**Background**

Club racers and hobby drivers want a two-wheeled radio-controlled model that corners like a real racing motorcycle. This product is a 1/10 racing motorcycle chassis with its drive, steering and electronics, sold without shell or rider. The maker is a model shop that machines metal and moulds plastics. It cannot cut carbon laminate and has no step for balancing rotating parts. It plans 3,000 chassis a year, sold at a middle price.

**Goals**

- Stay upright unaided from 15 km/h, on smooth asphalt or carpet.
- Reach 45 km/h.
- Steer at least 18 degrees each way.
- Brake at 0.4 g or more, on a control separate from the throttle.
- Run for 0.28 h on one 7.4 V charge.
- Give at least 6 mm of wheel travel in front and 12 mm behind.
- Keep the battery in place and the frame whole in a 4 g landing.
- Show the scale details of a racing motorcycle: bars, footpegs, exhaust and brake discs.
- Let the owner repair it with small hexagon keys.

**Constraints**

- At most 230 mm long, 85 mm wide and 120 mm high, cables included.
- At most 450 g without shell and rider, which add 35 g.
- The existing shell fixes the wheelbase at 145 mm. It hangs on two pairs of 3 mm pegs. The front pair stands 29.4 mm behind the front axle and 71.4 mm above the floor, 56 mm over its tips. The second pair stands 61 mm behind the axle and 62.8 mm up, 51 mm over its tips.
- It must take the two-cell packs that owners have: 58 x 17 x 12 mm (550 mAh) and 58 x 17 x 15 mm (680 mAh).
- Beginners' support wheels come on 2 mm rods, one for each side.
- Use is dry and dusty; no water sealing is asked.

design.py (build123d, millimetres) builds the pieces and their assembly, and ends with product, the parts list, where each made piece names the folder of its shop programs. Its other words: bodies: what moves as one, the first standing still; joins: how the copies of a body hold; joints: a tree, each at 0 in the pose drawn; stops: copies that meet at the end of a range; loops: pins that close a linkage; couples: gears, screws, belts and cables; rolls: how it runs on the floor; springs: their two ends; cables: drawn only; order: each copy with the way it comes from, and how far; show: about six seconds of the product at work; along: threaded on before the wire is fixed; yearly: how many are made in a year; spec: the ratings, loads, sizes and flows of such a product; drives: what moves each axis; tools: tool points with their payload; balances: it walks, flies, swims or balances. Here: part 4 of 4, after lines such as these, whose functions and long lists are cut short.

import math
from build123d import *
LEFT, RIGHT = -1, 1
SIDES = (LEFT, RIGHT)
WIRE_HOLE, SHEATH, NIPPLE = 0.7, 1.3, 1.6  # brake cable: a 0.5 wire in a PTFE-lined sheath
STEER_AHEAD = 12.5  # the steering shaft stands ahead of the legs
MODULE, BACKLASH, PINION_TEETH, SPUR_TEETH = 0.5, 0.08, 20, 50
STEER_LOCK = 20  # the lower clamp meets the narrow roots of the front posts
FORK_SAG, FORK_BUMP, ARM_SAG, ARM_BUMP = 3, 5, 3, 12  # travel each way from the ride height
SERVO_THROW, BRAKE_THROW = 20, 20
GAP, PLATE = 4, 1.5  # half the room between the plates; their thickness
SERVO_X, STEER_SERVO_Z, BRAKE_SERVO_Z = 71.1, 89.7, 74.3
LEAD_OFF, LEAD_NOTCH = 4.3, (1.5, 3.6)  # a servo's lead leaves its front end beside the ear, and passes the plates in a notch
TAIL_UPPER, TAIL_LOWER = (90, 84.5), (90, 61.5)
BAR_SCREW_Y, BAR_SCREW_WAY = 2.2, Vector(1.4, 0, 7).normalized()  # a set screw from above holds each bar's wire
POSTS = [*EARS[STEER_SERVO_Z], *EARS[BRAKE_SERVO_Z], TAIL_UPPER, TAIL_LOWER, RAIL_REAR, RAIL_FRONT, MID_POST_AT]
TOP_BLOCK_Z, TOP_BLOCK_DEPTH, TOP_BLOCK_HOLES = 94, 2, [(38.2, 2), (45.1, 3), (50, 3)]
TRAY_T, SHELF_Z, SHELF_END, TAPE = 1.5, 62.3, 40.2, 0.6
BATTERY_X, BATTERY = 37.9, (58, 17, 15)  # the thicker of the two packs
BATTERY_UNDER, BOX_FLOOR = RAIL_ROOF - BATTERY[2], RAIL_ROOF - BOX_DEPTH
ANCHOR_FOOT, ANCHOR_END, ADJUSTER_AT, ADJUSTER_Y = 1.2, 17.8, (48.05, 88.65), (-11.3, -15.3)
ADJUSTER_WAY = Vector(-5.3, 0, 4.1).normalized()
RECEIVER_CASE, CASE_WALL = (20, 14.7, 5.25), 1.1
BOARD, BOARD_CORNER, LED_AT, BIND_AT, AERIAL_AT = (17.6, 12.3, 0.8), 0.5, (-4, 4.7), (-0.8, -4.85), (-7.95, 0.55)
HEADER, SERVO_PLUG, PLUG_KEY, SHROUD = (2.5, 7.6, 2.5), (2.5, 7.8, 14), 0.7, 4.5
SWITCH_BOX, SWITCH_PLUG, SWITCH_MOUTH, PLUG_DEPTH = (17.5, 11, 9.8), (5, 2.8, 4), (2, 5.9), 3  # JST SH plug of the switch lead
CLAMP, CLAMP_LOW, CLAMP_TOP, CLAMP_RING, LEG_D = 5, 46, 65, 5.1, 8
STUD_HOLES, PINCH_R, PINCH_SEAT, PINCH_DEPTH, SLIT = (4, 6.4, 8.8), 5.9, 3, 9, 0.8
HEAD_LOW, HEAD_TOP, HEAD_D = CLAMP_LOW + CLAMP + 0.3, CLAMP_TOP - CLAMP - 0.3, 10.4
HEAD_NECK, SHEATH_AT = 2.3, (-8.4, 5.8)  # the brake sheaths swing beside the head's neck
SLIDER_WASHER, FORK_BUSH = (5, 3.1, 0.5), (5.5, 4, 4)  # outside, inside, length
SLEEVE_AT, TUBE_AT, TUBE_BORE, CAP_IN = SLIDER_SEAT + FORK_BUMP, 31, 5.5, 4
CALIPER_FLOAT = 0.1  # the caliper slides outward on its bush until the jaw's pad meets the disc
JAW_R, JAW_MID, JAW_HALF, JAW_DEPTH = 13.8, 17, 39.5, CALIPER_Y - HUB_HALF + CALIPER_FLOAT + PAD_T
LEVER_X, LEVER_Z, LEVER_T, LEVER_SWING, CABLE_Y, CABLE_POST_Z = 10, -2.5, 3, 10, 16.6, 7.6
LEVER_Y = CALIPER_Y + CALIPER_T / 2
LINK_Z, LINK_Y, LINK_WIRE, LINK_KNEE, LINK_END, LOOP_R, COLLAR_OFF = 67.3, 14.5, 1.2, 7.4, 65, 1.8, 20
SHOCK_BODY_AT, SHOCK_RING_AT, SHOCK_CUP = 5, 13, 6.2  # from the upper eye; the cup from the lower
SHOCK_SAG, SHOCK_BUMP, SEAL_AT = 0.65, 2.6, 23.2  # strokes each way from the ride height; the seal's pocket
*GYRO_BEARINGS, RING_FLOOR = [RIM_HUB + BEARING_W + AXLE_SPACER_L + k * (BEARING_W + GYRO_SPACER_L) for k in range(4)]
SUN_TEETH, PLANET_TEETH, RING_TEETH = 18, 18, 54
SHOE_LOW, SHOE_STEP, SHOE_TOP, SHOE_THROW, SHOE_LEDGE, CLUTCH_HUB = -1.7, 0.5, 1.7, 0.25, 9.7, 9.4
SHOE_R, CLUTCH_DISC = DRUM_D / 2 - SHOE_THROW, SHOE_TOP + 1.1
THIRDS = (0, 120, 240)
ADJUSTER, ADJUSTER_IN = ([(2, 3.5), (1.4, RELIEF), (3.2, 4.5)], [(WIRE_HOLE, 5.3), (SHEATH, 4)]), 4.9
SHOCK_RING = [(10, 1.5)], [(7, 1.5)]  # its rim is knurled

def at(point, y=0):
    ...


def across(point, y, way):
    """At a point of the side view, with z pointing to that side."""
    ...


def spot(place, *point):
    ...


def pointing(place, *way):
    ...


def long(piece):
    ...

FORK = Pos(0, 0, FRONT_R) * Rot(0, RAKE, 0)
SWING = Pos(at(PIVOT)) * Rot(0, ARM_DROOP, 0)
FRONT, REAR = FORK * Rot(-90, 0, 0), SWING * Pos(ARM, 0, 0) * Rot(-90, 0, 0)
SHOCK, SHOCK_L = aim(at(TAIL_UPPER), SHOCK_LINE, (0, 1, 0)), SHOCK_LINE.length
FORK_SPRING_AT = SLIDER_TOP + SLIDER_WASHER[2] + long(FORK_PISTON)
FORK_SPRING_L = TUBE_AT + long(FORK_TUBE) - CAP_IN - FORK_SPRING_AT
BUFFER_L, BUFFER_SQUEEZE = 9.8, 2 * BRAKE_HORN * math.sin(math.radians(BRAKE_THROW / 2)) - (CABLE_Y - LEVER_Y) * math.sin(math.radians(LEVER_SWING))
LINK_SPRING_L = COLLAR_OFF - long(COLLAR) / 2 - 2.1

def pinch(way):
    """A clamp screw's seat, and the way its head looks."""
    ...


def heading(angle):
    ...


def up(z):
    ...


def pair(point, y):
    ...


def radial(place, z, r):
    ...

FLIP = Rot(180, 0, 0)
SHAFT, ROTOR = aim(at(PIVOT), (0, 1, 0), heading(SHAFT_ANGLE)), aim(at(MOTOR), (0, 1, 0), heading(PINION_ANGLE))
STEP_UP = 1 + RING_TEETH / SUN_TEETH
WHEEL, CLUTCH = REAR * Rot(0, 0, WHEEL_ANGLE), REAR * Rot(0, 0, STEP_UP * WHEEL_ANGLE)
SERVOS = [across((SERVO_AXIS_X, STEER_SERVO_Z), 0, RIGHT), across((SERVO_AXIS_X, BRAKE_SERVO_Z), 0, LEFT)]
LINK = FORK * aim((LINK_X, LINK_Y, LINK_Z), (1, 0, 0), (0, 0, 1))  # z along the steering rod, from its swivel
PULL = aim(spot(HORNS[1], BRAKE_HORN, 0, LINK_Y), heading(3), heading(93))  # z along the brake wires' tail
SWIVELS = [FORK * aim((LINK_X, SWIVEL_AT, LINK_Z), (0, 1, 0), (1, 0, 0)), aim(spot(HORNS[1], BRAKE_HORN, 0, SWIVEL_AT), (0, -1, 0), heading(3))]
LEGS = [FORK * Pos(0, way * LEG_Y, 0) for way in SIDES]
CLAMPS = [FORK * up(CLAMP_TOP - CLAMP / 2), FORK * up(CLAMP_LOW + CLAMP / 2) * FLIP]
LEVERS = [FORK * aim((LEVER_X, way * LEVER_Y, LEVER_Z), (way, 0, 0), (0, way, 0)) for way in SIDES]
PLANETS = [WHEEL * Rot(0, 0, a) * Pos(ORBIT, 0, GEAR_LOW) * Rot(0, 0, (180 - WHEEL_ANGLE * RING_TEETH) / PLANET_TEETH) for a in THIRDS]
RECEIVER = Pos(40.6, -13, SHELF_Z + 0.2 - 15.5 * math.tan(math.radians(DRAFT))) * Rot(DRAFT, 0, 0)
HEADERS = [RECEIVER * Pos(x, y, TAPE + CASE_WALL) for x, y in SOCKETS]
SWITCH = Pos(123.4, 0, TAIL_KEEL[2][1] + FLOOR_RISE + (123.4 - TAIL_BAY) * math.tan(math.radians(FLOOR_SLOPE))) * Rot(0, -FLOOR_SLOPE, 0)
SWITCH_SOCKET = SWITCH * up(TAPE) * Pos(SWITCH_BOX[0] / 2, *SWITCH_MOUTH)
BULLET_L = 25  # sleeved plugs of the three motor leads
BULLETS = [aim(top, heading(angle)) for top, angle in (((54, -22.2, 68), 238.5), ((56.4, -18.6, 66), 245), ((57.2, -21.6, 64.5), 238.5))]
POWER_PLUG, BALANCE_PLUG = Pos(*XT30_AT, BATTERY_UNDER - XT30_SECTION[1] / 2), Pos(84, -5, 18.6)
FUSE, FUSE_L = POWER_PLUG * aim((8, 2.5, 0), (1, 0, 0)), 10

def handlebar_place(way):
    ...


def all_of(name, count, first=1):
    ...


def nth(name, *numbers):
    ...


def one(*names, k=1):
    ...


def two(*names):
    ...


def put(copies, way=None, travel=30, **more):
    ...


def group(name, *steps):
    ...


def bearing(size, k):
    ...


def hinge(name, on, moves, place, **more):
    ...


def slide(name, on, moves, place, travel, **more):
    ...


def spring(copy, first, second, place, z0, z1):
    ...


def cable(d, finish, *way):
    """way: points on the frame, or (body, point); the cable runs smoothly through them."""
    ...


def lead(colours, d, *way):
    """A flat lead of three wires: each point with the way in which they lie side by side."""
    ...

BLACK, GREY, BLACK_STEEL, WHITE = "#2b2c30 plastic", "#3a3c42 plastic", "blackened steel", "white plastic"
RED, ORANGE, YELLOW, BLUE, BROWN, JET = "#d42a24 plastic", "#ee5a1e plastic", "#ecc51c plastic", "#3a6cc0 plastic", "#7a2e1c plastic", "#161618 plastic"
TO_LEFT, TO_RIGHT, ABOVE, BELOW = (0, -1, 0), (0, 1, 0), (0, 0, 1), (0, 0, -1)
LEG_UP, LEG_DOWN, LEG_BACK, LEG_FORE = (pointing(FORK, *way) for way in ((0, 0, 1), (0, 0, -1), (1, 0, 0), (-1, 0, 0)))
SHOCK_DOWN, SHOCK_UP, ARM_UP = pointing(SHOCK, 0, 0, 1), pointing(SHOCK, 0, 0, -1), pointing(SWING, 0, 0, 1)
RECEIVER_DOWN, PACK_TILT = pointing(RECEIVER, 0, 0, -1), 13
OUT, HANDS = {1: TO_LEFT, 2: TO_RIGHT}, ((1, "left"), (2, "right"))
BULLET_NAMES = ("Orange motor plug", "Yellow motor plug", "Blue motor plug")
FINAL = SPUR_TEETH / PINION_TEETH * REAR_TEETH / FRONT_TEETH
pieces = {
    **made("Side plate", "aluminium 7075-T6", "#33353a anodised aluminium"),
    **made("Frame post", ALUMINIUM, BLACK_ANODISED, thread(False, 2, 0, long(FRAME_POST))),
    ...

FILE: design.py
bodies = {
    "frame": two("Side plate"),
    "steering": two("Fork clamp", "Fork tube", "Fork cap", "Fork sleeve", "Fork bush", "Fork spring", "Shaft set screw", "Head bearing inner") + all_of("Clamp screw", 4)
                + one("Steering shaft", "Link stud", "Link spacer"),
    "sliders": two("Fork slider", "Fork piston", "Fork foot", "Foot screw", "Wheel spacer", "Caliper bush", "Caliper pin", "Small bearing inner") + all_of("Slider washer", 4) + one("Front axle"),
    **{f"{name} caliper": one("Caliper", "Caliper jaw", "Lever pin", "Cable post", "Caliper spring", k=k) + nth("Jaw screw", 2 * k - 1, 2 * k) + nth("Brake pad", k + 2) for k, name in HANDS},
    "front wheel": one("Front tyre", "Front rim") + two("Brake disc", "Small bearing outer") + all_of("Disc screw", 6),
    **{f"{name} lever": one("Brake lever", "Brake pad", "Wire nipple", k=k) for k, name in HANDS},
    "steering horn": one("Servo output", "Steering horn", "Horn screw"),
    "swivel": one("Swivel", "Swivel clip"),
    "steering rod": one("Steering rod") + two("Collar", "Link spring", "Collar screw"),
    "brake horn": one("Servo output", "Horn screw", k=2) + one("Brake horn"),
    "brake swivel": one("Swivel", "Swivel clip", k=2),
    "brake wires": one("Brake wire tail", "Brake buffer", "Wire sleeve") + one("Collar", "Collar screw", k=3),
    "rotor": one("Motor rotor", "Pinion", "Set screw"),
    "countershaft": one("Countershaft", "Spur gear", "Front sprocket", "Sprocket spacer") + nth("Set screw", 2, 3) + nth("Small bearing inner", 3, 4),
    "swingarm": one("Swingarm", "Pivot bush", "Hugger", "Rear axle", "Ring gear", "Rear caliper", "Shock screw", "Chain") + two("Axle spacer", "Axle washer", "Axle screw") + all_of("Hugger screw", 3)
                + all_of("Large bearing inner", 5) + all_of("Gyro spacer", 3),
    "shock body": one("Shock cap", "Shock body", "Shock ring", "Shock gasket", "Shock seal", "Shock bush", "Shock spring"),
    "shock rod": one("Shock rod", "Shock piston", "Shock eye"),
    "rear wheel": one("Rear tyre", "Rear rim", "Gyro cover", "Rear sprocket", "Planet carrier") + two("Large bearing outer") + ["Brake disc-3"] + all_of("Disc screw", 3, 7)
                  + all_of("Sprocket screw", 3) + all_of("Carrier screw", 3) + all_of("Planet pin", 3) + all_of("Gyro screw", 6),
    **{f"planet {k}": [f"Planet-{k}"] for k in (1, 2, 3)},
    "clutch": one("Clutch holder", "Clutch ring") + ["Large bearing outer-5"],
    **{f"shoe {k}": [f"Clutch shoe-{k}"] for k in (1, 2, 3)},
    "flywheel": ["Flywheel-1"] + nth("Large bearing outer", 3, 4),
}

joins = [
    *[[f"Small bearing outer-{k}", seat, "press"] for k, seat in enumerate(("Front rim-1", "Front rim-1", "Left rail-1", "Right rail-1"), 1)],
    *[[f"Head bearing outer-{k}", "Head block-1", "press"] for k in (1, 2)],
    # The flywheel's seat has a shoulder at one end only, so its two bearings are pressed in with retaining compound.
    *[[f"Large bearing outer-{k}", seat, "press"] for k, seat in ((1, "Rear rim-1"), (3, "Flywheel-1"), (4, "Flywheel-1"), (5, "Clutch holder-1"))],
    *[[pin_name, "Planet carrier-1", "press"] for pin_name in all_of("Planet pin", 3)],
    ["Pivot bush-1", "Swingarm-1", "press"],
    ["Front tyre-1", "Front rim-1", "glue"], ["Rear tyre-1", "Rear rim-1", "glue"],
    *[[copy, seat, "glue"] for copy, seat in (  # with retaining compound
        ("Shock bush-1", "Shock body-1"), ("Cable post-1", "Caliper-1"), ("Cable post-2", "Caliper-2"))],
    *[[f"Fork clamp-{j}", f"Fork tube-{k}", "clamp"] for j in (1, 2) for k in (1, 2)],
    *[join for k, wire in ((1, "Left bar wire-1"), (2, "Right bar wire-1")) for join in (
        [f"Handlebar-{k}", wire, "glue"], [f"Fork foot-{k}", "Front axle-1", "clamp"], [f"Brake pad-{k}", f"Brake lever-{k}", "glue"],
        [f"Lever pin-{k}", f"Caliper-{k}", "press"], [f"Brake pad-{k + 2}", f"Caliper jaw-{k}", "glue"], [f"Fork bush-{k}", f"Fork sleeve-{k}", "press"])],
    *[[f"Foam tape-{k}", other, "glue"] for k, faces in enumerate((("Speed controller-1", "Electronics tray-1"), ("Receiver base-1", "Electronics tray-1"), ("Switch box-1", "Tail frame-1")), 1) for other in faces],
    *[join for k in (1, 2, 3) for join in ([f"Receiver socket-{k}", "Receiver board-1", "solder"], [f"Receiver plug-{k}", f"Receiver socket-{k}", "press"])],  # the plugs hold by friction and pull out by hand
    *[[f"Caliper pin-{k}", f"Fork foot-{k}", "glue"] for k in (1, 2)],  # with a weak thread lock for plastics, which the key undoes
    ["Switch plug-1", "Switch box-1", "press"],
    ["Receiver board-1", "Receiver base-1", "glue"], ["Receiver lid-1", "Receiver base-1", "glue"],
    ["Capacitor-1", "Side plate-2", "glue"],
    ["Wire sleeve-1", "Brake wire tail-1", "crimp"],  # shrunk on with heat
]

# Fork and swingarm stand at their ride height, and run out to the end of their range when the bike is lifted.
joints = [
    hinge("steering", "frame", "steering", FORK * Pos(-STEER_AHEAD, 0, HEAD_LOW + 4), range=[-STEER_LOCK, STEER_LOCK]),
    slide("fork", "steering", "sliders", FORK * up(SLEEVE_AT + FORK_BUSH[2] / 2), [-FORK_SAG, FORK_BUMP], holds_by=["Fork spring-1", "Fork piston-1"], lifted=True),
    hinge("front wheel", "sliders", "front wheel", FRONT),
    *[slide(f"{name} caliper", "sliders", f"{name} caliper", FORK * place, [0, CALIPER_FLOAT]) for (_, name), place in zip(HANDS, pair((0, 0), LEVER_Y))],
    *[hinge(f"{name} lever", f"{name} caliper", f"{name} lever", place, range=[0, LEVER_SWING]) for (_, name), place in zip(HANDS, LEVERS)],
    hinge("steering servo", "frame", "steering horn", SERVOS[0] * up(12), range=[-SERVO_THROW, SERVO_THROW]),
    hinge("swivel", "steering horn", "swivel", SWIVELS[0] * up(5.5), range=[-30, 30]),
    {**hinge("link", "swivel", "steering rod", LINK, range={"slide": [-7.2, 7.2], "turn": [-0.5, 0.5]}, about=LEG_UP), "type": "turn-slide"},
    hinge("brake servo", "frame", "brake horn", SERVOS[1] * up(12) * FLIP, range=[0, BRAKE_THROW]),
    hinge("brake swivel", "brake horn", "brake swivel", SWIVELS[1] * up(5.5), range=[0, BRAKE_THROW]),
    slide("brake buffer", "brake swivel", "brake wires", PULL * FLIP, [0, BUFFER_SQUEEZE]),
    hinge("motor", "frame", "rotor", ROTOR),
    hinge("countershaft", "frame", "countershaft", SHAFT),
    hinge("swingarm", "frame", "swingarm", SHAFT * FLIP, range=[-ARM_SAG, ARM_BUMP], holds_by=["Shock spring-1", "Shock eye-1"], lifted=True),
    hinge("shock top", "frame", "shock body", across(TAIL_UPPER, 0, RIGHT), range=[-5, 5]),
    slide("shock", "shock body", "shock rod", SHOCK * up(22) * FLIP, [-SHOCK_SAG, SHOCK_BUMP]),
    hinge("rear wheel", "swingarm", "rear wheel", WHEEL),
    *[hinge(f"planet {k}", "rear wheel", f"planet {k}", place * up(1.3)) for k, place in enumerate(PLANETS, 1)],
    hinge("clutch", "swingarm", "clutch", WHEEL * up(CLUTCH_DISC)),
    *[slide(f"shoe {k}", "clutch", f"shoe {k}", radial(CLUTCH * Rot(0, 0, a), 0, CLUTCH_HUB / 2 + 1.6), [0, SHOE_THROW], holds_by=["Clutch ring-1", f"Clutch shoe-{k}"]) for k, a in enumerate(THIRDS, 1)],
    hinge("flywheel", "swingarm", "flywheel", WHEEL * up(GYRO_BEARINGS[1])),
]

couples = [
    {"follows": "countershaft", "drive": "rear wheel", "between": ["Front sprocket-1", "Rear sprocket-1"], "belt": "Chain-1"},
    {"follows": "motor", "drive": "countershaft", "ratio": -SPUR_TEETH / PINION_TEETH, "between": ["Pinion-1", "Spur gear-1"]},
    *[{"follows": f"planet {k}", "drive": "rear wheel", "ratio": -RING_TEETH / PLANET_TEETH, "between": [f"Planet-{k}", "Ring gear-1"], "planet": True} for k in (1, 2, 3)],
    {"follows": "clutch", "drive": "rear wheel", "ratio": STEP_UP, "between": ["Clutch holder-1", "Planet-1"], "planet": True},
    *[{"follows": joint, "drive": "brake servo", "ratio": travel / BRAKE_THROW, "cable": True} for joint, travel in (
        ("brake swivel", BRAKE_THROW), ("brake buffer", BUFFER_SQUEEZE), *[(f"{name} {part}", travel) for _, name in HANDS for part, travel in (("caliper", CALIPER_FLOAT), ("lever", LEVER_SWING))])],
]

springs = [
    *[spring(f"Fork spring-{k}", "sliders", "steering", leg, FORK_SPRING_AT, FORK_SPRING_AT + FORK_SPRING_L) for k, leg in enumerate(LEGS, 1)],
    spring("Shock spring-1", "shock body", "shock rod", SHOCK, SHOCK_RING_AT + long(SHOCK_RING), SHOCK_L - SHOCK_CUP),
    spring("Brake buffer-1", "brake swivel", "brake wires", PULL, 2.1, 2.1 + BUFFER_L),
    *[spring(f"Link spring-{k}", "swivel", "steering rod", LINK, way * 2.1, way * (2.1 + LINK_SPRING_L)) for k, way in ((1, -1), (2, 1))],
    *[spring(f"Caliper spring-{k}", f"{name} lever", f"{name} caliper", FORK * Pos(LEVER_X, way * CABLE_Y, 0), LEVER_Z + 0.9, CABLE_POST_Z - 1.5) for k, name, way in ((1, "left", LEFT), (2, "right", RIGHT))],
]

order = [
    put("Side plate-2"),
    put(all_of("Frame post", len(POSTS)) + one("Rod pillar", "Top block", "Electronics tray"), TO_LEFT),
    group("head", put("Head block-1"), put(bearing("Head", 1), LEG_DOWN), put(bearing("Head", 2), LEG_UP)),
    put("@head", TO_LEFT),
    put(all_of("Block screw", 5, 4) + nth("Plate screw", 2, 3) + ["Side rod post-2"], TO_RIGHT),
    group("shock",
          put("Shock body-1"), put("Shock seal-1", SHOCK_UP), put("Shock bush-1", SHOCK_UP),
          group("piston rod", put("Shock rod-1"), put("Shock piston-1", SHOCK_UP)), put("@piston rod", SHOCK_UP, 40),
          put("Shock ring-1", SHOCK_DOWN), put("Shock spring-1", SHOCK_DOWN), put("Shock eye-1", SHOCK_DOWN), put("Shock gasket-1", SHOCK_UP), put("Shock cap-1", SHOCK_UP)),
    put("Shock spacer-2", TO_LEFT), put("@shock", TO_LEFT), put("Shock spacer-1", TO_LEFT),
    put("Side plate-1", TO_LEFT),
    put(all_of("Block screw", 3) + one("Plate screw", "Side rod post"), TO_LEFT), put(two("Rod screw"), (1, 0, 0)),
    group("swingarm", put("Swingarm-1"), put("Pivot bush-1", TO_LEFT)),
    put("@swingarm", pointing(SWING, 0.2, 0, -1), 40), put("Pivot sleeve-1", TO_LEFT), put("Shock screw-1", TO_LEFT),
    put("Hugger-1", ARM_UP, 60), put(all_of("Hugger screw", 3), ARM_UP),
    group("left rail", put("Left rail-1"), put(bearing("Small", 3), TO_LEFT)), put("@left rail", TO_LEFT), put(two("Rail screw"), TO_LEFT),
    group("right rail", put("Right rail-1"), put(bearing("Small", 4), TO_RIGHT)), put("@right rail", TO_RIGHT),
    group("motor", put("Motor plate-1"), put(one("Motor can", "Motor rotor"), TO_LEFT), put(two("Motor screw"), TO_RIGHT), put("Pinion-1", TO_RIGHT), put("Set screw-1", pointing(ROTOR, 1, 0, 0))),
    put("@motor", TO_RIGHT, 50), put(two("Motor plate screw"), TO_RIGHT),
    group("spur", put("Countershaft-1"), put("Spur gear-1", TO_RIGHT), put("Set screw-2", pointing(SHAFT, 1, 0, 0))),
    put("@spur", TO_RIGHT, 50), put("Sprocket spacer-1", TO_LEFT), put("Front sprocket-1", TO_LEFT), put("Set screw-3", pointing(SHAFT, 1, 0, 0), 3),
    group("rear wheel",
          put("Rear rim-1"), put(bearing("Large", 1), TO_LEFT), put("Rear sprocket-1", TO_LEFT), put(all_of("Sprocket screw", 3), TO_LEFT), put("Rear tyre-1", in_place="opened"),
          put("Rear axle-1", TO_RIGHT, 40), put("Axle spacer-2", TO_RIGHT, 40),
          group("flywheel", put("Flywheel-1"), put(bearing("Large", 3), TO_RIGHT), put("Gyro spacer-1", TO_RIGHT), put(bearing("Large", 4), TO_RIGHT)),
          put("@flywheel", TO_RIGHT, 40), put("Gyro spacer-2", TO_RIGHT),
          group("clutch", put("Clutch holder-1"), put(bearing("Large", 5), TO_LEFT), put(all_of("Clutch shoe", 3), TO_LEFT), put("Clutch ring-1", in_place="opened")),
          put("@clutch", TO_RIGHT), put("Gyro spacer-3", TO_RIGHT),
          group("gear set",
                put("Planet carrier-1"), put(all_of("Planet pin", 3), TO_RIGHT), put(all_of("Planet", 3), TO_RIGHT), put("Ring gear-1", TO_RIGHT), put("Gyro cover-1", TO_RIGHT),
                put(all_of("Carrier screw", 3), TO_LEFT)),
          put("@gear set", TO_RIGHT), put(bearing("Large", 2), TO_RIGHT), put(all_of("Gyro screw", 6), TO_RIGHT), put("Brake disc-3", TO_RIGHT), put(all_of("Disc screw", 3, 7), TO_RIGHT),
          put("Rear caliper-1", TO_RIGHT), put("Axle spacer-1", TO_LEFT)),
    put("@rear wheel", pointing(SWING, 1, 0, -0.002), 70),
    *[put(f"{name}-{k}", OUT[k]) for k in OUT for name in ("Axle washer", "Axle screw")],
    put("Chain-1", in_place="opened"),
    put(one("Servo top", "Servo middle", "Servo floor", "Servo output"), TO_RIGHT), put(nth("Servo screw", 3, 4), TO_RIGHT),
    put(one("Servo top", "Servo middle", "Servo floor", "Servo output", k=2), TO_LEFT), put(two("Servo screw"), TO_LEFT),
    group("tail", put("Tail frame-1"), put("Floor screw-1", ABOVE), put("Foam tape-3", ABOVE), put("Switch box-1", ABOVE)),
    put("@tail", (1, 0, 0.25), 90), put(nth("Tail screw", 1, 3), TO_LEFT), put(nth("Tail screw", 2, 4), TO_RIGHT),
    group("anchor", put("Cable anchor-1"), put(two("Cable adjuster"), tuple(ADJUSTER_WAY))), put("@anchor", TO_LEFT), put(one("Anchor screw", "Anchor foot screw"), TO_LEFT),
    put("Fork clamp-1", LEG_UP), put("Fork clamp-2", LEG_DOWN), put("Steering shaft-1", LEG_UP), put(two("Shaft set screw"), LEG_FORE),
    # Wheel, spacers, calipers and legs are threaded on the axle one by one, and go up into the clamps together.
    group("front end",
          put("Front rim-1"), put("Front tyre-1", in_place="opened"),
          *[step for k in OUT for step in (put(bearing("Small", k), OUT[k]), put(f"Brake disc-{k}", OUT[k]), put(all_of("Disc screw", 3, 3 * k - 2), OUT[k]))],
          put("Front axle-1", TO_LEFT, 40),
          *[step for k, name in HANDS for step in (
              put(f"Wheel spacer-{k}", OUT[k]), put(f"Caliper bush-{k}", OUT[k]),
              group(f"{name} jaw", put(f"Caliper jaw-{k}"), put(f"Brake pad-{k + 2}", OUT[k])),
              {"put": [f"@{name} jaw"], "path": [pointing(FORK, *(3.7 * v for v in heading(JAW_MID))), [20 * v for v in OUT[k]]]},
              group(f"{name} caliper",
                    put(f"Caliper-{k}"), put(f"Cable post-{k}", OUT[k]),
                    group(f"{name} lever", put(f"Brake lever-{k}"), put(f"Brake pad-{k}", OUT[3 - k])),
                    put(f"@{name} lever", OUT[k]), put(f"Lever pin-{k}", LEG_BACK), put(f"Caliper spring-{k}", OUT[k]), put(f"Wire nipple-{k}", LEG_DOWN)),
              put(f"@{name} caliper", OUT[k]), put(nth("Jaw screw", 2 * k - 1, 2 * k), OUT[k]),
              group(f"{name} leg",
                    put(f"Fork foot-{k}"), put(f"Slider washer-{k}", LEG_UP), put(f"Fork slider-{k}", LEG_UP),
                    group(f"{name} sleeve", put(f"Fork sleeve-{k}"), put(f"Fork bush-{k}", LEG_DOWN)), put(f"@{name} sleeve", LEG_UP),
                    *[put(copy, LEG_UP, 40) for copy in (f"Slider washer-{k + 2}", *one("Fork piston", "Fork tube", "Fork spring", "Fork cap", k=k))]),
              put(f"@{name} leg", OUT[k]), put(f"Caliper pin-{k}", OUT[k]))]),
    put("@front end", LEG_DOWN, 40),
    *[put(f"Clamp screw-{2 * j + k + 1}", pointing(place, *pinch(way)[1])) for j, place in enumerate(CLAMPS) for k, way in enumerate(SIDES)], put(two("Foot screw"), LEG_FORE),
    put(one("Front stud", "Mid stud"), TO_LEFT), put("Front spacer-1", TO_LEFT), put("Front spacer-2", TO_RIGHT),
    put(one("Front post", "Mid post"), TO_LEFT), put(one("Front post", "Mid post", k=2), TO_RIGHT),
    # The controller's and the brake servo's leads are drawn through the tray's windows by their plugs before the controller is stuck on.
    put("Foam tape-1", TO_RIGHT), put(one("Speed controller", "Controller heat sink"), TO_RIGHT), put("Capacitor-1", TO_RIGHT),
    {"put": ["Switch plug-1"], "path": [pointing(SWITCH, PLUG_DEPTH + 0.5, 0, 0), (0, 0, 20)]},
    group("receiver",
          put("Receiver board-1"), *[put(socket, RECEIVER_DOWN) for socket in all_of("Receiver socket", 3)], put("Receiver base-1", RECEIVER_DOWN),
          put("Receiver lid-1", pointing(RECEIVER, 0, 0, 1)), put("Foam tape-2", BELOW)),
    put("@receiver", TO_LEFT), *[{"put": [plug], "path": [[6.2 * v for v in RECEIVER_DOWN], (0, -30, 0)]} for plug in all_of("Receiver plug", 3)],
    put("Left bar wire-1", TO_LEFT), put("Right bar wire-1", TO_RIGHT), put(two("Bar screw"), tuple(BAR_SCREW_WAY)),
    group("link",
          put("Steering rod-1"), put("Collar-1", LEG_BACK, 60), put("Link spring-1", LEG_BACK, 60),
          group("steering horn", put("Steering horn-1"), put("Swivel-1", TO_LEFT), put("Swivel clip-1", LEG_FORE)), put("@steering horn", LEG_BACK, 60),
          put("Link spring-2", LEG_BACK), put("Collar-2", LEG_BACK), put(two("Collar screw"), LEG_UP)),
    put("Link spacer-1", LEG_UP), {"put": ["@link"], "path": [(0, 6, 0), (0, 0, 30)]}, put("Horn screw-1", TO_RIGHT), put("Link stud-1", LEG_UP),
    *[put(f"Handlebar-{k}", pointing(handlebar_place(way), 1, 0, 0)) for k, way in enumerate(SIDES, 1)],
    group("brake horn",
          put("Brake horn-1"), put("Swivel-2", TO_RIGHT), put("Swivel clip-2", heading(183)),
          *[put(name, heading(3), 40) for name in ("Brake wire tail-1", "Brake buffer-1", "Collar-3", "Wire sleeve-1")], put("Collar screw-3", heading(93))),
    put("@brake horn", TO_LEFT), put("Horn screw-2", TO_LEFT),
    put("Gear cover-1", TO_RIGHT), put("Exhaust-1", TO_RIGHT), put(one("Cover screw", "Exhaust screw"), TO_RIGHT),
    # The pack's rear end is pushed in over the ledges, and its front swung up.
    {"put": ["Battery-1"], "turn": {"at": (BATTERY_X + BATTERY[0], 0, BATTERY_UNDER), "axis": TO_LEFT, "angle": PACK_TILT}, "path": [[5 * v for v in heading(180 + PACK_TILT)], (0, 0, -30)]},
    put(one("Controller plug", "Battery plug"), BELOW), put(one("Fuse", "Balance plug"), BELOW),
    put("Rubber band-1", BELOW), put(two("Band screw"), TO_LEFT), put("Band screw-3", TO_RIGHT),
    put("Footrest-1", TO_LEFT), put(two("Footrest screw"), TO_LEFT), *[put(f"{BULLET_NAMES[k]}-1", TO_LEFT) for k in (1, 0, 2)],
]


def brake_line(way, name):
    """A brake wire from the servo's swivel to a caliper lever, and its sheath from the adjuster to the caliper's post."""
    face = at(ADJUSTER_AT, ADJUSTER_Y[way == LEFT])
    arch = [(35.5, -14, 99), (27, -10.5, 107.5), (21.6, -7, 105.6)] if way == LEFT else [(35.5, -9.6, 99), (27.5, -4.6, 106.4), (21.6, 1.8, 104.6)]
    down = [("steering", spot(FORK, x, way * y, z)) for x, y, z in (*[(*SHEATH_AT, z) for z in (69, CLAMP_TOP, HEAD_TOP, HEAD_LOW, CLAMP_LOW)], (-5.4, 6.4, 40), (2, 7.8, 35))]
    last = [(f"{name} caliper", spot(FORK, x, way * y, z)) for x, y, z in ((7.6, 12.4, 26), (LEVER_X, CABLE_Y, 15), (LEVER_X, CABLE_Y, CABLE_POST_Z + 1.5), (LEVER_X, CABLE_Y, CABLE_POST_Z + 0.1))]
    sheath = [tuple(face + ADJUSTER_WAY * 0.5), tuple(face + ADJUSTER_WAY * 4.4), tuple(face + ADJUSTER_WAY * 8), *arch, *down, *last]
    start = [("brake wires", spot(PULL, 0, 0, 3)), ("brake horn", spot(PULL, 0, 0, 0)), ("brake swivel", spot(PULL, 0, 0, -2.4)), tuple(face - ADJUSTER_WAY * 6.2), tuple(face - ADJUSTER_WAY * ADJUSTER_IN)]
    return [cable(SHEATH, "stainless steel", *sheath), cable(0.5, "stainless steel", *start, *sheath, (f"{name} lever", spot(FORK, LEVER_X, way * CABLE_Y, LEVER_Z - 0.9 - NIPPLE)))]


def motor_lead(k):
    """One phase: from the motor over the mid post to its plug, and from there through the tray to the controller."""
    y, (_, y0, z0), (x1, y1, z1) = (-14.4, -12.4, -16.4)[k], spot(BULLETS[k], 0, 0, 0), spot(BULLETS[k], 0, 0, BULLET_L)
    x = (38, 42, 40)[k]
    return [cable(1.5, JET, (66.3, y, 45.6), (63.8, y, 49.5), (64.2, y, 56), (65.2, y, 62.4), (64.2, y - 1.2, 66.4), (61.4, (y + 2 * y0) / 3, z0 + 3), spot(BULLETS[k], 0, 0, -2.4), spot(BULLETS[k], 0, 0, 0)),
            cable(1.5, JET, (x1, y1, z1), spot(BULLETS[k], 0, 0, BULLET_L + 2.4), (x, y1 + 4.5, 39.6), (x, -8, 39.8), (x, -2, 45.4), (x, 1, 47), (x, GAP + TAPE, 47.2))]


def spare_loop(k):
    """The last of a lead to the receiver: its spare length lies in a loop under the case, and ends in its plug from below."""
    x, y, z = spot(HEADERS[k], 0, 0, -HEADER[2] - SERVO_PLUG[2])
    inset = 1.1 * k
    return [(p, BESIDE) for p in ((51.4, -15, 56.4 - inset), (45, -17.6, 57.2 - inset), (38 + inset, -17.6, 56.4 - inset), (35 + inset, -16.6, 51), (36.4 + inset, -14.4, 45.6 - inset),
                                  (x - 3.4, y - 0.8, 43 - inset), (x - 0.4, y, 44.8 - inset / 2), (x, y, z))]


# Supply: 7.4 V, 2 A on average and 18 A for a second or two, from the battery through the fuse and the XT30 pair (red and black, 0.75 mm2)
# to the speed controller and its capacitor. The 680 mAh pack gives 17 A for good, the 550 mAh pack 13.75 A, and each twice that in bursts; the 10 A time-lag fuse guards it
# against a jammed wheel and a short circuit, the controller's cut-off against deep discharge.
# Motor: three phases from the controller through the bullet plugs; it is sensorless.
# 6 V, 2 A rail: from the controller's regulator along its three-wire lead to the receiver board, which sends the throttle signal back on it.
# 3.3 V, 15 mA rail: from the board's own regulator to its radio chip and link lamp. The aerial is a quarter-wave wire of 31 mm.
# Steering servo and brake servo: 6 V, 0.7 A stalled, and signal, each on a three-wire lead from the receiver; each has its own potentiometer.
# Stop: the switch in the tail, plugged on a three-wire lead, shuts the controller's output and the 6 V rail; so does a lost radio signal. The XT30 isolates all.
# Charging: three balance wires from the battery to the white plug.
AHEAD, BESIDE, OVER = (1, 0, 0), (0, 1, 0), (0, 0, 1)

cables = [
    *brake_line(LEFT, "left"), *brake_line(RIGHT, "right"),
    *[wire for k in range(3) for wire in motor_lead(k)],
    *[cable(2, colour, (BATTERY_X + BATTERY[0], y, 31.4), (98.2, y, 31), (102, y, 24), (96.5, y, 16.8), *ahead)
      for colour, y, ahead in ((JET, 1.8, [(82, 1.7, 18.4), (66, -1.3, 19.2), spot(POWER_PLUG, 4.6, -2.5, 0)]), (RED, 4.2, [(84, 4.2, 18.4), spot(FUSE, 0, 0, FUSE_L + 4), spot(FUSE, 0, 0, FUSE_L)]))],
    cable(2, RED, spot(FUSE, 0, 0, 0), spot(POWER_PLUG, 4.6, 2.5, 0)),
    cable(2, JET, spot(POWER_PLUG, -10, -2.5, 0), (37, -0.4, 19.2), (33.4, 4.5, 25), (33, 8.5, 32), (34, 10, 39), (36, 10, 43.5)),
    cable(2, RED, spot(POWER_PLUG, -10, 2.5, 0), (38.4, 4.8, 19.2), (33.8, 9.6, 24), (33.6, 13, 31), (37.4, 13, 38), (39, 12.6, 43.5)),
    *lead((JET, RED, RED), 0.9, *[(p, BESIDE) for p in ((BATTERY_X + BATTERY[0], -3.4, 29), (97.6, -3.4, 28.6), (99.8, -3.6, 23.4), (95.6, -3.8, 18.4), (87.8, -5, 18.6))]),
    *[cable(0.8, colour, (55.8, 8, z), (53.5, 8, z)) for colour, z in ((RED, 50), (JET, 48))],
    *lead((BROWN, RED, ORANGE), 0.8, ((58.8, -9.3, STEER_SERVO_Z + LEAD_OFF), OVER), ((56.6, -10, 93), (-1, -1, 1)),
          *[(p, BESIDE) for p in ((55.4, -10.2, 86), (54.6, -10.8, 77), (54, -10.4, 69), (53.4, -11.5, 60.4))], *spare_loop(0)),
    *lead((BROWN, RED, ORANGE), 0.8, ((58.8, 9.3, BRAKE_SERVO_Z - LEAD_OFF), OVER), ((55, 9.8, 70.6), OVER), ((51.4, 8, 70), (1, 0, 1)), ((50.6, 4.6, 69), AHEAD), ((51.4, -2, 68), AHEAD),
          ((52.4, -7, 65.4), (1, 1, 0)), ((52.6, -10.4, 59.4), BESIDE), *spare_loop(1)),
    *lead((JET, RED, WHITE), 0.8, ((48, GAP + TAPE, 49), OVER), ((48.4, 0, 49.4), OVER), ((51.4, -6, 51.4), (0, -1, 1)), ((52.6, -11, 52.6), (0, 1, 1)), *spare_loop(2)),
    cable(0.7, JET, *[spot(RECEIVER, AERIAL_AT[0] - x, AERIAL_AT[1], TAPE + z) for x, z in ((0, CASE_WALL + BOARD[2]), (0.8, 2.9), (2.4, 2.7), (3.4, 0))], (30.6, -13, 52), (32.4, -13.4, 39)),
    *lead((WHITE, RED, JET), 1, (spot(SWITCH_SOCKET, SWITCH_PLUG[0] - PLUG_DEPTH, 0, 0), OVER), ((132, -0.6, 91), OVER), ((130.8, -6.8, 89.6), OVER), ((123, -9, 86), (0, 1, 1)), ((114, -7.4, 80), (0, 1, 1)),
          ((107, -5.6, 79.5), OVER), ((101, -6.8, 76.4), OVER), ((95.4, -7, 71.4), OVER), ((93, -5.3, 69.6), OVER), ((91.4, -4.5, 68.6), OVER), ((89.9, -3, 67.4), (0, 1, 1)), ((85.6, -1.6, 64.4), BESIDE),
          ((77.5, -1.6, 60.6), BESIDE), ((69, -1.6, 63.6), BESIDE), ((61, -1.6, 66.4), BESIDE), ((55.4, -1.4, 66.2), BESIDE), ((50.4, 0.4, 65.4), (1, 1, 0)), ((48.6, GAP + TAPE, 65.2), AHEAD)),
]

product = {
    "name": "1/10 radio-controlled racing motorcycle chassis",
    "yearly": 3000,
    "pieces": pieces, "bodies": bodies, "joins": joins, "joints": joints, "couples": couples, "springs": springs,
    "loops": [{"between": ["shock rod", "swingarm"], "at": spot(SHOCK, 0, 0, SHOCK_L), "axis": TO_RIGHT},
              {"between": ["steering rod", "steering"], "type": "ball", "at": spot(FORK, -STEER_AHEAD, STUD_HOLES[1], LINK_Z), "axis": LEG_UP}],  # a loose wire eye on the stud
    "stops": [*[{"joint": "steering", "at": way * STEER_LOCK, "between": ["Fork clamp-2", post]} for way, post in ((1, "Front spacer-1"), (-1, "Front spacer-2"))],
              {"joint": "fork", "at": -FORK_SAG, "between": ["Slider washer-3", "Fork sleeve-1"]}, {"joint": "fork", "at": FORK_BUMP, "between": ["Slider washer-1", "Fork bush-1"]},
              {"joint": "shock", "at": -SHOCK_SAG, "between": ["Shock piston-1", "Shock bush-1"]}, {"joint": "shock", "at": SHOCK_BUMP, "between": ["Shock eye-1", "Shock body-1"]},
              *[stop for k, name in HANDS for stop in ({"joint": f"{name} caliper", "at": 0, "between": [f"Caliper-{k}", f"Wheel spacer-{k}"]},
                                                       {"joint": f"{name} caliper", "at": CALIPER_FLOAT, "between": [f"Brake pad-{k + 2}", f"Brake disc-{k}"]})],
              *[stop for k in (1, 2, 3) for stop in ({"joint": f"shoe {k}", "at": 0, "between": [f"Clutch shoe-{k}", "Clutch holder-1"]},
                                                     {"joint": f"shoe {k}", "at": SHOE_THROW, "between": [f"Clutch shoe-{k}", "Flywheel-1"]})]],
    "drives": [{"joint": "rear wheel", "by": ["Motor can-1", "Motor rotor-1"], "rated": round(0.018 * FINAL, 2), "peak": round(0.035 * FINAL, 2), "speed": round(4650 * 7.4 * 6 / FINAL)},
               {"joint": "steering servo", "by": ["Servo top-1", "Servo output-1"], "rated": 0.05, "peak": 0.15, "speed": 600},
               {"joint": "brake servo", "by": ["Servo top-2", "Servo output-2"], "rated": 0.05, "peak": 0.15, "speed": 600}],
    "rolls": {"along": [-1, 0, 0], "wheels": [["front wheel", "Front tyre-1"], ["rear wheel", "Rear tyre-1"]], "driven_by": "rear wheel"},
    "tools": [{"on": "Top block-1", "at": (TOP_BLOCK_HOLES[1][0], 0, TOP_BLOCK_Z), "payload_kg": 0.035}],  # shell and rider, which also rest on the four posts and the tail
    "balances": True,
    "cables": cables,
    "order": order,
    "show": [{"move": {f"shoe {k}": SHOE_THROW for k in (1, 2, 3)}, "seconds": 0.2},
             {"move": {"rear wheel": -200, "flywheel": -200 * STEP_UP, "swingarm": 8}, "seconds": 1.2},
             {"move": {"rear wheel": -400, "flywheel": -400 * STEP_UP, "swingarm": 0, "steering servo": SERVO_THROW, "steering": STEER_LOCK}, "seconds": 1.2},
             {"move": {"rear wheel": -600, "flywheel": -600 * STEP_UP, "steering servo": -SERVO_THROW, "steering": -STEER_LOCK}, "seconds": 1.4},
             {"move": {"rear wheel": -720, "flywheel": -800 * STEP_UP, "steering servo": 0, "steering": 0, "brake servo": BRAKE_THROW, "fork": 4,
                       **{f"shoe {k}": 0 for k in (1, 2, 3)}}, "seconds": 1.2},
             {"move": {"flywheel": -950 * STEP_UP, "brake servo": 0, "fork": 0}, "seconds": 1}],
    "spec": {"grams": 410, "size": [206, None, 100], "volts": 7.4, "run_hours": 0.28},
}
